**Kick-off: floating disk microactuator**

University groups that study friction-free motion and small inertial sensors need a microactuator whose moving part is a loose disk, floating in air with nothing touching it. We will build 50 a year. It is a mid-priced laboratory instrument: cost matters, but less than repeatable behaviour.

**What it must do**
- Raise the disk at least 0.12 mm from rest, and hold any height in between for as long as the user likes.
- Stay stable with no position feedback. The bench has no controller to spare.
- Offer a flat, reflective face at least 2.5 mm across. A laser sensor and a microscope look straight down on it, so the view from above stays open.
- When the drive is switched off, let the disk settle where it can rise again without being touched.

**What it connects to**
- Two bench amplifiers, 2 to 12 MHz, each giving up to 15 V rms and 155 mA rms, with adjustable current limits and phase.
- Their 50 ohm leads: 1.13 mm coaxial cable, 200 mm long, with U.FL plugs.
- A levelled metal bench plate with two M2 threads 29 mm apart. The module may cover 40 x 30 mm.
- A hand-held probe, which must be able to read each drive current on the module.

**Conditions**
- Open air, in a laboratory at up to 27 °C.
- No more than 0.4 W of continuous drive power, so that warm air doesn't disturb the optics.
- Users plug, probe and screw by hand, and must not damage anything delicate by doing so.

**Who makes it**
We have a small precision workshop with the usual machining, cutting, printing and electronics benches. Outside firms supply mouldings, castings, coatings, microfabrication and catalogue components.

---

**What has to be lifted**

The load is only the disk, so I size that first. The face must be 2.5 mm across; I take 3.2 mm, for a reason that comes with the coils. In 0.025 mm aluminium foil it weighs 8.04 mm² x 0.025 mm x 2.7 mg/mm³ = 0.54 mg, or 5.3 µN. Everything else follows from holding 5.3 µN steady at any height up to 0.12 mm. I aim for 0.15 mm.

**What holds it up**

Electrostatic attraction needs an electrode above the disk, which blocks the view. Across a 0.12 mm gap it also needs about 46 V for 5.3 µN, against the 15 V available, and it is unstable without feedback. A diamagnetic plate over magnets is stable, but its height can't be commanded.

A high-frequency coil under the disk induces eddy currents that repel it, and the current sets the height. One coil lifts but doesn't centre. A second, larger coil round it, driven in antiphase, pushes the rim of the disk back to the middle. The disk must therefore cover the inner coil and reach close to the outer one. With coils wound on diameters of 2.0 and 3.8 mm, 3.2 mm does both.

I run at 12 MHz. The skin depth in aluminium is then 503 x √(2.8e-8 / 12e6) = 0.024 mm, about the foil's thickness. At 2 MHz I estimate 15% more current, which would take the top of the stroke to about 172 mA, past the amplifier's limit.

**Wound coils, not flat ones**

Flat spirals plated on the base would save the winding. Twenty turns spread over 0.52 mm of radius, with lines and gaps alike, leave lines 0.013 mm wide and 0.01 mm thick, a quarter of the section of a 0.025 mm wire. On a mean diameter of 2.0 mm they are 126 mm long and have about 24 ohms, so the inner coil alone would take 24 x 0.155² = 0.6 W.

So both coils are insulated gold bonding wire, wound in place by a wire bonder: 20 turns inside, and 19 rising turns outside with a last half turn that brings the wire down again. The wires are about 130 and 245 mm long, or 6.5 and 12.2 ohms cold. At the limits of 155 and 93 mA, with the wire hot, they take about 0.22 and 0.13 W. The shunts add 0.03 W.

The coils share flux, and antiphase drive lowers the voltage. With about 2.6 µH in the outer coil and 0.45 µH shared, it needs 75.4 x (2.6 x 0.093 − 0.45 x 0.155) = 13 V. Driven alone at 93 mA it would need 18 V, so the two amplifiers switch together.

**Two tubes that carry wire and catch the disk**

Metal formers would carry eddy currents of their own. Acetal softens too early for turns that I estimate at 151 °C. PPSU bears 180 °C and turns well. At 50 a year a mould for parts this small doesn't pay, so both tubes are turned from rod.

The inner one is solid apart from a recess 0.05 mm deep in its top. A plain tube with a 0.1 mm wall would have only 19% of the section to take heat down. The recess leaves a rim 0.1 mm wide, because a disk tends to stick to a broad flat face. The rim stands 0.66 mm above the glass and 0.02 mm above the top turn, since lift falls with distance.

The outer tube has a 3.4 mm bore and stands 0.70 mm high. The resting disk's upper face lies 0.015 mm below its rim, with 0.1 mm of room all round, so as drawn it stays caged when the drive is off. The rims' tolerances, 0.02 mm each, can use up the 0.015 mm; the hold that is left has to be worked out.

**Getting the inner leads out**

Leads over the outer rim would cross the disk's space. Instead, two gold tracks, 0.2 mm wide and 0.01 mm thick, run out under the outer tube at 45 degrees to either side. The inner coil is bonded to them at radius 1.4 mm, which leaves the bonder's capillary 0.4 mm beside the inner tube but 0.3 mm from the outer one, already glued in; a capillary slim enough must be found. The outer coil ends on two 1.35 mm square pads on the opposite side.

Tracks and pads are plated on borosilicate glass, 9.4 mm square and 0.525 mm thick. It insulates, and a thin-film supplier can laser-cut the seats in register with the gold.

**Keeping the coils coaxial**

An inner spigot of 0.8 mm enters a 0.82 mm hole, and the outer tube's foot stands 0.15 mm deep in a 3.82 mm groove. Worst-case offset is 0.016 + 0.017 mm of play, 0.010 mm of turning error and 0.005 mm of seat position: about 0.05 mm, half of the disk's room in the bore. Glass bridges 0.6 mm wide carry the tracks over the groove. Notches in the foot span them, with 0.03 mm of epoxy above the gold.

**How much current the lift takes**

The field is motor, gearing and bearing in one. I estimate lift-off at 91 mA in the inner coil, 126 mA at the normal hover of 0.094 mm, and 150 mA at 0.15 mm. The outer coil always carries 0.6 of that. Force goes with current squared, so the 155 mA limit leaves (155/150)² − 1 = 7% in hand at the top.

Sideways stiffness is about 0.002 N/m. One degree of bench tilt shifts the disk 5.3 µN x 0.0175 / 0.002 N/m = 0.05 mm, so the levelled plate matters.

**A board that keeps fingers away**

The chip is glued to an FR4 board of 35 x 25.5 x 1.6 mm, with vias beneath it that take heat to the metal bench. Four bare 0.025 mm gold wires join chip and board. The nearest screw centre is 9.0 mm from a bond land, and the socket faces are over 9 mm away. U.FL sockets match the leads, and a bought clip beside each leads the cable off to the side. A 1 ohm shunt in each return gives the probe 1 mV per mA. The model leaves out the shunts, the vias and the board's copper.

**A guard over the wires, a lid over the disk**

Distance alone doesn't stop a tool that slips, and it would break the bare bond wires or the disk. So a guard of 15 x 12.6 mm covers the chip and its bond wires. Its top is 2.8 mm above the board and 1.6 mm above the face of the resting disk, so the microscope needs a working distance of more than that. The 5 mm opening leaves the whole disk in view, and ends 0.4 mm short of the nearest bond wire. The roof is 1 mm thick and clears the wire loops by 1.0 mm; I estimate that a fingertip's 20 N bends it by 0.3 mm. A loose lid closes the opening while users plug, probe and screw.

Both are cut from polycarbonate, and a coating firm gives them a clear, static-dissipative coat. A dot of silver-filled epoxy joins the guard's coat to a ground land on the board, and the lid is grounded where it rests on the guard, so that no charge pulls the disk up. Suction could do so too: 5.3 µN / 8.04 mm² = 0.66 Pa is enough. A slot of 6 x 0.8 mm in the front wall therefore lets air in as the lid comes off. At 50 mm/s the suction is then about 0.1 Pa. At 250 mm/s it would be about 0.85 Pa and raise the disk. A hand can be that quick, so the guard needs more vent area, in slots too narrow for a probe tip; until then the lid must come off slowly.

**Order of assembly and service**

1. Solder sockets, clips and shunts to the board before any glass is near.
2. Glue both tubes into the glass, cure, and clean the gold in plasma.
3. Wind the inner coil, then the outer one. The bonder takes its heights from the inner rim, so the top turns come level.
4. Glue the chip to the board and bond the four wires. Glue the guard over them and ground it.
5. With the lid on, screw the board down and plug in the leads. Then lift the lid off, and lay the disk on the inner rim with a vacuum tip.

The disk can be replaced at any time. A failed coil means a new chip, board and guard.

**Check against the brief**

- Lift of 0.12 mm: 0.15 mm estimated; to be tested.
- Stability without feedback: to be tested.
- Face of 2.5 mm, open view: met, 3.2 mm with nothing above it once the lid is off. The flatness of the cut foil is to be tested. The model shows the foil dark, so a reflective finish must be specified.
- Settling and rising again: to be tested, for sticking too. The disk must be within 0.1 mm of the bore's centre when the drive stops; further out it can land on the outer rim. The coils' offset and one degree of tilt, 0.05 mm each, use that up, so the bench needs a tighter limit on tilt.
- 15 V and 155 mA: about 13 V and 150 mA estimated; to be tested.
- 0.4 W: about 0.38 W at the current limits, before the eddy-current loss in the disk, so there is almost no margin; to be tested. If that loss, still to be calculated, exceeds 0.02 W, the current limits must come down.
- Holding any height at 27 °C: to be tested with the guard and the lid on, since they keep some warm air in. Without them, the hottest turns are estimated at 151 and 93 °C, against limits of 160 and 112 °C; to be tested. What draught the uncovered disk bears is also to be tested.
- Footprint, M2 threads and leads: met, 35 x 25.5 mm, holes 29 mm apart, U.FL.
- Current reading: 1 mV per mA across each shunt; to be tested at 12 MHz.
- Safe handling: not yet met, even with the lid on. Guard and lid cover the disk, the coils and the bond wires from above, and under a fingertip's 20 N the roof stays 1.0 − 0.3 = 0.7 mm above the wire loops, but a probe tip under 0.8 mm fits through the vent slot. With the lid off, the disk and the coils lie bare, so it must be on before anyone plugs, probes or screws; we have yet to ask the buyer whether such a rule will do. That no charge pulls at the disk, and no suction as the lid comes off slowly, is to be tested.
- 50 a year: no part needs a mould or die, but winding needs a programmable wire bonder, which we must hire or buy. This is the main open point.
- Repeatable behaviour: not shown; compare the lift currents of several chips.
- Cost: not costed; quotes are needed before release.

design.py (build123d, millimetres) builds the pieces and their assembly, and ends with product, the parts list, where each made piece names the folder of its shop programs. Its other words: bodies: what moves as one, the first standing still; joins: how the copies of a body hold; joints: a tree, each at 0 in the pose drawn; lifts_off: kept on by its weight, or free to be pulled out; cables: drawn only; order: each copy with the way it comes from, and how far; show: about six seconds of the product at work; in_place: wound, tied or threaded where it sits; yearly: how many are made in a year; spec: the ratings, loads, sizes and flows of such a product; drives: what moves each axis; tools: tool points with their payload; tolerances: datums, sizes and fits that matter, by piece.

FILE: design.py
"""Floating disk microactuator: a foil disk hovers over two coaxial coils on a glass chip, which sits on a carrier board."""
from itertools import pairwise
from math import acos, atan2, cos, degrees, hypot, radians, sin, tan

from build123d import *


# Disk
disk_d = 3.2
disk_t = 0.025
hover = 0.06  # above the inner rim, as drawn
rated_hover = 0.094  # 0.114 above the top turns
stroke = 0.15  # from rest on the inner rim

tube_h = 0.7  # the outer rim above the glass
outer_tube_d = 3.8
outer_wall = 0.2
inner_tube_h = 0.66  # the disk rests close over the top turn, where the field lifts most
inner_tube_d = 2.0
inner_wall = 0.1  # a narrow rim, to which the disk doesn't stick
recess_h = 0.05  # under the rim the inner tube is solid, and takes its coil's heat down to the glass
spigot_d = 0.8  # centres the inner tube
spigot_h = 0.3
sunk = 0.15  # the outer tube's foot stands so deep in the glass
notch_w = 1.0  # where that foot spans a track
notch_h = 0.04  # above the glass; epoxy fills it
lead_in = 0.05  # on spigot and foot
rim_tolerance = 0.02
axis_zone = 0.02  # across: the axes of a tube's diameters lie within it

# Coils: insulated gold bonding wire, which a wire bonder winds in place round each tube
wire_d = 0.025
insulation = 0.001  # between two turns
pitch = wire_d + insulation
coil_top = tube_h - 0.06  # both top turns are level
inner_turns = 20
outer_turns = 19  # rising; a last half turn brings the wire down again, outside them
outer_slack = (0.04, 0.08, 0.1, 0.12, 0.04)  # its last half turns end so far off the tube
capillary_gap = 0.4  # from the bonder's capillary to the tube
wire_bend = 0.05  # centre-line radius in the leads
lead_out = 0.35  # a lead runs level until it is clear of the turns below it
ball_d = 0.06  # ball bond at the start of a coil
ball_h = 0.015
foot = 0.12  # the end of a coil lies on the metal
stitch_l = 0.05  # and its tip is pressed flat
stitch_w = 0.05
stitch_t = 0.01

# Tracks and pads: gold, plated through a resist mask on a chromium seed on the glass
metal_t = 0.01
track_w = 0.2
track_angle = 45  # to either side of +x
track_from = 1.2  # radius
track_to = 3.8  # radius
coil_bond_r = inner_tube_d / 2 + capillary_gap  # the levitation coil's bonds
wire_bond_r = (2.9, 3.6)  # where the wires to the board start, front and rear
pad_size = 1.35
pad_x = -4.7
pad_y = 2.0
pad_bond_x = 0.45  # the two bonds on a pad, to either side of its middle
pad_bond_y = -0.35  # the coil's bonds lie toward the front of their pads

# Glass: a thin-film shop plates it, and cuts both seats by laser in one set-up, in register with the gold
glass_size = 9.4
glass_t = 0.525
chip_x = -1.5  # middle of the glass and of the board, from the coil axis
seat_play = 0.02  # on the diameter, round the spigot and round the outer tube's foot
seat_tolerance = 0.005  # on a seat's diameter, depth and place
glue_room = 0.05  # inside the outer tube's foot
bridge_w = 0.6  # carries a track over the groove, and clocks the outer tube

# Carrier board, about the middle of the glass: screws, plugs and probes keep a fingertip's room from the bare bond wires
board_w = 35
board_front = -7.5
board_back = 18
board_t = 1.6
board_corner = 1.5
mount_d = 2.2  # for M2 screws into a levelled bench
mount_x = 14.5
land_x = 5.7  # the four lands for the bond wires
loop_h = 0.25  # a bond wire's loop above the chip
loop_crest = 0.45  # at this share of its span

# Hirose U.FL socket, 50 ohms: its mating sizes
socket_base = 2.6
socket_base_h = 0.35
socket_h = 1.25
socket_barrel_d = 2.0
socket_bore = 1.6
socket_pin_d = 0.5
socket_tabs = (3.0, 1.8, 0.1)  # the shield's solder tabs
socket_signal_tab = (3.1, 0.6)
socket_x = 4
socket_y = 15

# Surface-mount clip for a coaxial lead of 1.13: it keeps the lead to the side, away from the chip
clip_bore = 1.1
clip_mouth = 0.9
clip_t = 0.15
clip_l = 3
clip_h = 1.6
clip_x = 13

# Guard over the chip and its bond wires, with a loose lid for the opening above the disk
guard_l = 15
guard_w = 12.6
guard_h = 2.8  # above the board, low enough for a microscope
guard_wall = 1
guard_roof = 1
guard_corner = 1  # the cutter's radius
guard_opening = 5  # the disk passes through; the bond wires stay covered
vent_w = 6  # lets air in as the lid comes off, so that the disk isn't sucked up
vent_h = 0.8
lid_d = 8
lid_h = 2  # an edge for the fingertips
lid_plug_h = 0.6  # keeps the lid in the opening
lid_play = 0.2  # on the diameter
lid_lift = 10

# Drive, rms: the stabilisation coil always carries the same share of the levitation coil's current, in antiphase
peak_mA = 155  # the amplifier's limit, which the coils bear for good
centring_share = 0.6
peak_volts = 15  # at 12 MHz

glass_top = board_t + glass_t
disk_z = glass_top + inner_tube_h + hover
recess_d = inner_tube_d - 2 * inner_wall
outer_bore = outer_tube_d - 2 * outer_wall
inner_rim_r = (inner_tube_d - inner_wall) / 2
outer_rim_r = (outer_tube_d - outer_wall) / 2
track_land_y = (chip_x + land_x) * tan(radians(track_angle))
SIDES = (-1, 1)
ON_BASE = (Align.CENTER, Align.CENTER, Align.MIN)
OUTWARD = (Align.MIN, Align.CENTER)
track_ways = [Rot(Z=side * track_angle) for side in SIDES]
track_places = [way * Pos(track_from, 0) for way in track_ways]
pad_places = [Pos(pad_x, side * pad_y) for side in SIDES]


def polar(radius, angle, z=0):
    return Vector(radius * cos(radians(angle)), radius * sin(radians(angle)), z)


def coil_marks(tube_d, turns, ball, slack=(), way_down=False):
    """The wire's centre after each half turn, anticlockwise from where the taut lead meets the tube."""
    radius = (tube_d + wire_d) / 2
    first = degrees(atan2(ball.Y, ball.X) + acos(radius / hypot(ball.X, ball.Y)))
    lowest = coil_top - wire_d / 2 - turns * pitch
    heights = [lowest + k * pitch / 2 for k in range(2 * turns + 1)] + ([lowest] if way_down else [])
    stand_offs = [0] * (len(heights) - len(slack)) + list(slack)
    return [polar(radius + off, first + 180 * k, z) for k, (off, z) in enumerate(zip(stand_offs, heights))]


def coil_line(marks, ball, stitch):
    """The wire's centre line: up from the ball, round the tube, and down to the stitch."""
    with BuildLine() as line:
        run = FilletPolyline(ball + Vector(0, 0, ball_h / 2), (ball.X, ball.Y, marks[0].Z), marks[0], radius=wire_bend)
        for here, further in pairwise(marks):
            run = TangentArc(here, further, tangent=run % 1)
        knee = marks[-1] + run % 1 * lead_out
        toe = stitch + Vector(0, 0, wire_d / 2)
        heel = toe - Vector(toe.X - knee.X, toe.Y - knee.Y).normalized() * foot
        FilletPolyline(marks[-1], knee, heel, toe, radius=wire_bend)
    return line.wire()


def coil(marks, ball, stitch):
    line = coil_line(marks, ball, stitch)
    with BuildPart() as winding:
        with BuildSketch(Plane(line @ 0, z_dir=line % 0)):
            Circle(wire_d / 2)
        sweep(path=line)
        with Locations(ball):
            Cylinder(ball_d / 2, ball_h, align=ON_BASE)
        with Locations(Plane(stitch, x_dir=line % 1, z_dir=(0, 0, 1))):
            with Locations((stitch_l / 2 - stitch_t, 0, 0)):
                Box(stitch_l, stitch_w, stitch_t, align=ON_BASE)
    return winding.part


# Each coil starts in a ball bond at the front and ends in a stitch bond at the rear; z = 0 is the top of the glass.
inner_ball, inner_stitch = (polar(coil_bond_r, side * track_angle, metal_t) for side in SIDES)
outer_ball, outer_stitch = (Vector(pad_x + pad_bond_x, side * pad_y + pad_bond_y, metal_t) for side in SIDES)
inner_marks = coil_marks(inner_tube_d, inner_turns, inner_ball)
outer_marks = coil_marks(outer_tube_d, outer_turns, outer_ball, outer_slack, way_down=True)


def make_levitation_coil():
    return coil(inner_marks, inner_ball, inner_stitch)


def make_stabilisation_coil():
    return coil(outer_marks, outer_ball, outer_stitch)


def make_inner_tube():
    """z = 0 is the shoulder that seats on the glass."""
    with BuildPart() as tube:
        with BuildSketch():
            Circle(inner_tube_d / 2)
        extrude(amount=inner_tube_h)
        with Locations((0, 0, inner_tube_h)):
            Hole(recess_d / 2, depth=recess_h)
        with BuildSketch():
            Circle(spigot_d / 2)
        extrude(amount=-spigot_h)
        chamfer(tube.edges().sort_by(Axis.Z)[0], lead_in)
    return tube.part


def make_outer_tube():
    """z = 0 is the top of the glass; the foot seats on the floor of the groove."""
    with BuildPart() as tube:
        with BuildSketch(Plane.XY.offset(-sunk)):
            Circle(outer_tube_d / 2)
            Circle(outer_bore / 2, mode=Mode.SUBTRACT)
        extrude(amount=sunk + tube_h)
        chamfer(tube.edges().group_by(Axis.Z)[0].sort_by(SortBy.RADIUS)[-1], lead_in)
        with BuildSketch(Plane.XY.offset(-sunk)):
            with Locations(*track_ways):
                Rectangle(outer_tube_d, notch_w, align=OUTWARD)
        extrude(amount=sunk + notch_h, mode=Mode.SUBTRACT)
    return tube.part


def make_disk():
    with BuildPart() as disk:
        with BuildSketch():
            Circle(disk_d / 2)
        extrude(amount=disk_t)
    return disk.part


def make_track():
    with BuildPart() as track:
        with BuildSketch():
            Rectangle(track_to - track_from, track_w, align=OUTWARD)
        extrude(amount=metal_t)
    return track.part


def make_pad():
    with BuildPart() as pad:
        with BuildSketch():
            Rectangle(pad_size, pad_size)
        extrude(amount=metal_t)
    return pad.part


def make_glass():
    """Its origin is the coil axis, on the top face."""
    with BuildPart() as glass:
        with BuildSketch():
            with Locations((chip_x, 0)):
                Rectangle(glass_size, glass_size)
        extrude(amount=-glass_t)
        Hole((spigot_d + seat_play) / 2)
        with BuildSketch():
            Circle((outer_tube_d + seat_play) / 2)
            Circle(outer_bore / 2 - glue_room, mode=Mode.SUBTRACT)
            with Locations(*track_ways):
                Rectangle(outer_tube_d, bridge_w, align=OUTWARD, mode=Mode.SUBTRACT)
        extrude(amount=-sunk, mode=Mode.SUBTRACT)
    return glass.part


def make_carrier_board():
    with BuildPart() as board:
        with BuildSketch():
            with Locations((0, (board_front + board_back) / 2)):
                RectangleRounded(board_w, board_back - board_front, board_corner)
        extrude(amount=board_t)
        with Locations((-mount_x, 0), (mount_x, 0)):
            Hole(mount_d / 2)
    return board.part


def make_coax_socket():
    """Its signal tab lies along x, and shows at both ends."""
    span, length, thick = socket_tabs
    with BuildPart() as socket:
        Box(socket_base, socket_base, socket_base_h, align=ON_BASE)
        Box(length, span, thick, align=ON_BASE)
        Box(*socket_signal_tab, thick, align=ON_BASE)
        with BuildSketch(Plane.XY.offset(socket_base_h)):
            Circle(socket_barrel_d / 2)
            Circle(socket_bore / 2, mode=Mode.SUBTRACT)
            Circle(socket_pin_d / 2)
        extrude(amount=socket_h - socket_base_h)
        chamfer(socket.edges().group_by(Axis.Z)[-1].sort_by(SortBy.RADIUS)[-1], thick)
    return socket.part


def make_lead_clip():
    """The lead lies along x, and is pressed in between two flared lips."""
    width = clip_bore + 2 * clip_t
    throat = clip_t + clip_bore
    inside = [(0, clip_t), (clip_bore / 2, clip_t), (clip_bore / 2, clip_t + clip_bore / 2), (clip_mouth / 2, throat), (clip_bore / 2, clip_h)]
    outside = [(0, 0), (width / 2, 0), *[(y + clip_t, z) for y, z in inside[2:]]]
    with BuildPart() as clip:
        with BuildSketch(Plane.YZ):
            Polygon(*outside, *reversed(inside), align=None)
            mirror(about=Plane.YZ)
        extrude(amount=clip_l / 2, both=True)
    return clip.part


def make_guard():
    """Its origin is the coil axis, on the board."""
    with BuildPart() as guard:
        with BuildSketch():
            with Locations((chip_x, 0)):
                RectangleRounded(guard_l, guard_w, guard_corner)
        extrude(amount=guard_h)
        with BuildSketch():
            with Locations((chip_x, 0)):
                RectangleRounded(guard_l - 2 * guard_wall, guard_w - 2 * guard_wall, guard_corner)
        extrude(amount=guard_h - guard_roof, mode=Mode.SUBTRACT)
        with BuildSketch():
            Circle(guard_opening / 2)
        extrude(amount=guard_h, mode=Mode.SUBTRACT)
        with Locations((chip_x, -guard_w / 2, 0)):
            Box(vent_w, 3 * guard_wall, vent_h, align=ON_BASE, mode=Mode.SUBTRACT)
    return guard.part


def make_lid():
    """z = 0 is the shoulder that rests on the guard."""
    with BuildPart() as lid:
        with BuildSketch():
            Circle(lid_d / 2)
        extrude(amount=lid_h)
        with BuildSketch():
            Circle((guard_opening - lid_play) / 2)
        extrude(amount=-lid_plug_h)
    return lid.part


def bond_wire(on_chip, land):
    """A 25 um gold wire, bonded to the chip's metal and, over the edge of the glass, to a land on the board."""
    start = Vector(on_chip.X, on_chip.Y, glass_top + metal_t)
    end = Vector(chip_x + land[0], land[1], board_t + wire_d / 2)
    way = Vector(end.X - start.X, end.Y - start.Y)
    crest = start + way * loop_crest + Vector(0, 0, loop_h)
    level, up = way.normalized(), Vector(0, 0, 1)
    points = [(start, level + up), (crest, level), (end, level - up)]
    return {"d": wire_d, "finish": "gold", "through": [["chip", list(p), list(t.normalized())] for p, t in points]}


if __name__ == "__main__":
    on_glass = Pos(0, 0, glass_top)
    on_board = Pos(chip_x, 0, board_t)
    track, pad, socket, clip = make_track(), make_pad(), make_coax_socket(), make_lead_clip()
    assembly = Compound(children=[
        Pos(chip_x, 0, 0) * make_carrier_board(),  # Carrier board-1
        on_glass * make_glass(),  # Glass-1
        *[on_glass * place * track for place in track_places],  # Track
        *[on_glass * place * pad for place in pad_places],  # Pad
        on_glass * make_inner_tube(),  # Inner tube-1
        on_glass * make_outer_tube(),  # Outer tube-1
        on_glass * make_levitation_coil(),  # Levitation coil-1
        on_glass * make_stabilisation_coil(),  # Stabilisation coil-1
        Pos(0, 0, disk_z) * make_disk(),  # Disk-1
        *[on_board * Pos(side * socket_x, socket_y) * Rot(Z=90) * socket for side in SIDES],  # Coax socket
        *[on_board * Pos(side * clip_x, socket_y) * clip for side in SIDES],  # Lead clip
        Pos(0, 0, board_t) * make_guard(),  # Guard-1
        Pos(0, 0, board_t + guard_h) * make_lid(),  # Lid-1
    ])

ABOVE = {"from": [0, 0, 1], "travel": 8}
WIRE = {"bought": "insulated gold bonding wire 0.025, off the spool", "material": "gold", "finish": "gold", "flexible": True}
SUBSTRATE = "thin-film substrate: borosilicate glass 9.4 x 9.4 x 0.525 with 0.01 of bondable gold on chromium, plated and cut to the mask"
AMBER = "#4a3410 plastic"

product = {
    "name": "Floating disk microactuator",
    "yearly": 50,  # a university laboratory's chips
    "pieces": {
        "Carrier board": {"folder": "carrier_board", "material": "FR4", "finish": "green plastic"},  # solder mask
        "Glass": {"bought": SUBSTRATE, "material": "glass", "finish": "clear", "grams": 0.102},
        "Track": {"bought": SUBSTRATE, "material": "gold", "finish": "gold"},
        "Pad": {"bought": SUBSTRATE, "material": "gold", "finish": "gold"},
        "Inner tube": {"folder": "inner_tube", "material": "PPSU", "finish": AMBER},
        "Outer tube": {"folder": "outer_tube", "material": "PPSU", "finish": AMBER},
        "Levitation coil": WIRE,  # 130 mm, 1.2 mg
        "Stabilisation coil": WIRE,  # 245 mm, 2.3 mg
        "Disk": {"folder": "disk", "material": "aluminium 1050-H14", "finish": "#1e231e aluminium"},
        "Coax socket": {"bought": "U.FL coaxial socket, 50 ohms, surface mount", "material": "brass", "finish": "gold",
                        "grams": 0.016},  # gilded contacts in a plastic base
        "Lead clip": {"bought": "surface-mount cable clip for 1.13 coaxial cable", "material": "phosphor bronze", "finish": "tin", "grams": 0.017},
        # Guard and lid get a clear, static-dissipative coat all over
        "Guard": {"folder": "guard", "material": "polycarbonate", "finish": "clear"},
        "Lid": {"folder": "lid", "material": "polycarbonate", "finish": "clear"},
    },
    "bodies": {"chip": ["Carrier board-1"], "disk": ["Disk-1"], "lid": ["Lid-1"]},
    "joins": [
        ["Glass-1", "Carrier board-1", "glue"],  # a film of clear epoxy under the whole chip
        ["Guard-1", "Carrier board-1", "glue"],  # epoxy, with a silver-filled dot on a ground land
        # Epoxy for 150 C, metered on shoulder and foot; the seats take the excess, and plasma cleans the gold after the cure
        *[[copy, "Glass-1", "glue"] for copy in ("Inner tube-1", "Outer tube-1")],
        # Each wire is bent for good round its tube; its ball and stitch are also bonded by ultrasound to the two tracks or pads
        ["Levitation coil-1", "Inner tube-1", "tie"],
        ["Stabilisation coil-1", "Outer tube-1", "tie"],
        *[[copy, "Carrier board-1", "solder"] for copy in ("Coax socket-1", "Coax socket-2", "Lead clip-1", "Lead clip-2")],
    ],
    "joints": [
        # The disk rises along the coils' axis and spins freely about it. Without current it lies on the inner rim; there is no upper stop.
        # The field is the only bearing, so the disk also sways 0.18 and tilts 1.8 degrees against 0.002 N/m and 2e-8 N m/rad
        {"name": "lift", "type": "turn-slide", "on": "chip", "moves": "disk", "at": [0, 0, disk_z], "axis": [0, 0, 1],
         "range": {"slide": [-hover, stroke - hover]}, "lifts_off": True},
        # The lid lies loose in the guard's opening, and is lifted off by hand
        {"name": "cover", "type": "turn-slide", "on": "chip", "moves": "lid", "at": [0, 0, board_t + guard_h], "axis": [0, 0, 1],
         "range": {"slide": [0, lid_lift]}, "lifts_off": True},
    ],
    # Eddy currents in the disk repel it from the levitation coil. It weighs 5.3 uN, lifts off at 91 mA, is at the drawn height with 113 mA,
    # at the rated hover with 126 mA and at the top with 150 mA, and may stay at any of them. A disk twice as thick lifts off at 130 mA.
    "drives": [{"joint": "lift.slide", "by": ["Levitation coil-1", "Disk-1"], "rated": 9.0e-6, "peak": 9.5e-6, "speed": 10, "brake": False}],
    "tools": [{"on": "Disk-1", "at": [0, 0, disk_z + disk_t], "payload_kg": 0}],  # it carries only itself, 0.54 mg
    # Supply: a function generator with two current amplifiers on the bench, at 12 MHz, 180 degrees apart; coaxial leads of 200 mm at most.
    #   Lift rail, to 155 mA and 15 V rms: Coax socket-2, rear right bond wire, Track-2, levitation coil, Track-1,
    #     front right bond wire, 1 ohm shunt, ground, the socket's shield.
    #   Centring rail, to 93 mA and 15 V rms: Coax socket-1, rear left bond wire, Pad-2, stabilisation coil, Pad-1,
    #     front left bond wire, 1 ohm shunt, ground, the socket's shield.
    #   The amplifiers are limited to these currents, which the coils bear for good. Their output switch is the stop: the disk then settles on the inner rim.
    #   There is no brake or encoder: a laser sensor on the bench reads the height, and a probe across each shunt the current.
    "cables": [
        *[bond_wire(Vector(pad_x - pad_bond_x, side * pad_y), (-land_x, side * pad_y)) for side in SIDES],
        *[bond_wire(polar(radius, side * track_angle), (land_x, side * track_land_y)) for side, radius in zip(SIDES, wire_bond_r)],
    ],
    "order": [
        {"put": ["Carrier board-1"]},
        {"put": ["Coax socket-1", "Coax socket-2", "Lead clip-1", "Lead clip-2"], **ABOVE},
        {"group": "chip", "steps": [
            {"put": ["Glass-1", "Track-1", "Track-2", "Pad-1", "Pad-2"]},
            {"put": ["Inner tube-1"], **ABOVE},
            {"put": ["Outer tube-1"], **ABOVE},
            {"put": ["Levitation coil-1"], "in_place": "wound"},
            {"put": ["Stabilisation coil-1"], "in_place": "wound"},
        ]},
        {"put": ["@chip"], **ABOVE},
        {"put": ["Guard-1"], **ABOVE},
        {"put": ["Disk-1"], **ABOVE},
        {"put": ["Lid-1"], **ABOVE},
    ],
    "show": [
        {"move": {"cover.slide": lid_lift}, "seconds": 1},
        {"move": {"lift.slide": -hover}, "seconds": 0.7},
        {"move": {"lift.slide": rated_hover - hover}, "seconds": 1},
        {"move": {"lift.slide": stroke - hover}, "seconds": 1.1},
        {"move": {"lift.slide": 0}, "seconds": 1.2},
        {"move": {"lift.slide": rated_hover - hover, "lift.turn": 360}, "seconds": 2},
    ],
    # The seats hold the coils coaxial to about 0.05 at the worst, half of the disk's room in the outer bore. The inner rim is 0.05 wide at the least.
    # The bonder takes its heights from the inner rim, so the top turns are level and under both rims, and the currents hold for every chip.
    "tolerances": {
        "Inner tube": {"general": "ISO 2768-fH", "datums": [[inner_rim_r, 0, 0], [spigot_d / 2, 0, -spigot_h / 2]],
                       "features": [{"at": [spigot_d / 2, 0, -spigot_h / 2], "size": "js8"},
                                    {"at": [recess_d / 2, 0, inner_tube_h - recess_h / 2], "size": "H10", "position": axis_zone},
                                    {"at": [inner_tube_d / 2, 0, inner_tube_h / 2], "size": "js8", "position": axis_zone},
                                    {"at": [inner_rim_r, 0, inner_tube_h], "place": rim_tolerance}]},
        "Outer tube": {"general": "ISO 2768-fH", "datums": [[-outer_rim_r, 0, -sunk], [-outer_tube_d / 2, 0, tube_h / 2]],
                       "features": [{"at": [-outer_bore / 2, 0, tube_h / 2], "size": "H9", "position": axis_zone},
                                    {"at": [-outer_tube_d / 2, 0, tube_h / 2], "size": "js8"},
                                    {"at": [outer_rim_r, 0, tube_h], "place": rim_tolerance}]},
    },
    # Heat: "hot" gives the coils' limits. Without guard and lid, and held at the amplifiers' limit in a room of 25 C (30 at most), the hottest turns are estimated at 149 and 91 C;
    # at the rated hover 99 and 66 C. It leaves through the solid inner tube, the glass and the board's vias into a metal bench.
    "spec": {"grams": 3.4, "volts": peak_volts, "watts": 0.4, "hot": {"Levitation coil-1": 160, "Stabilisation coil-1": 112}},
}
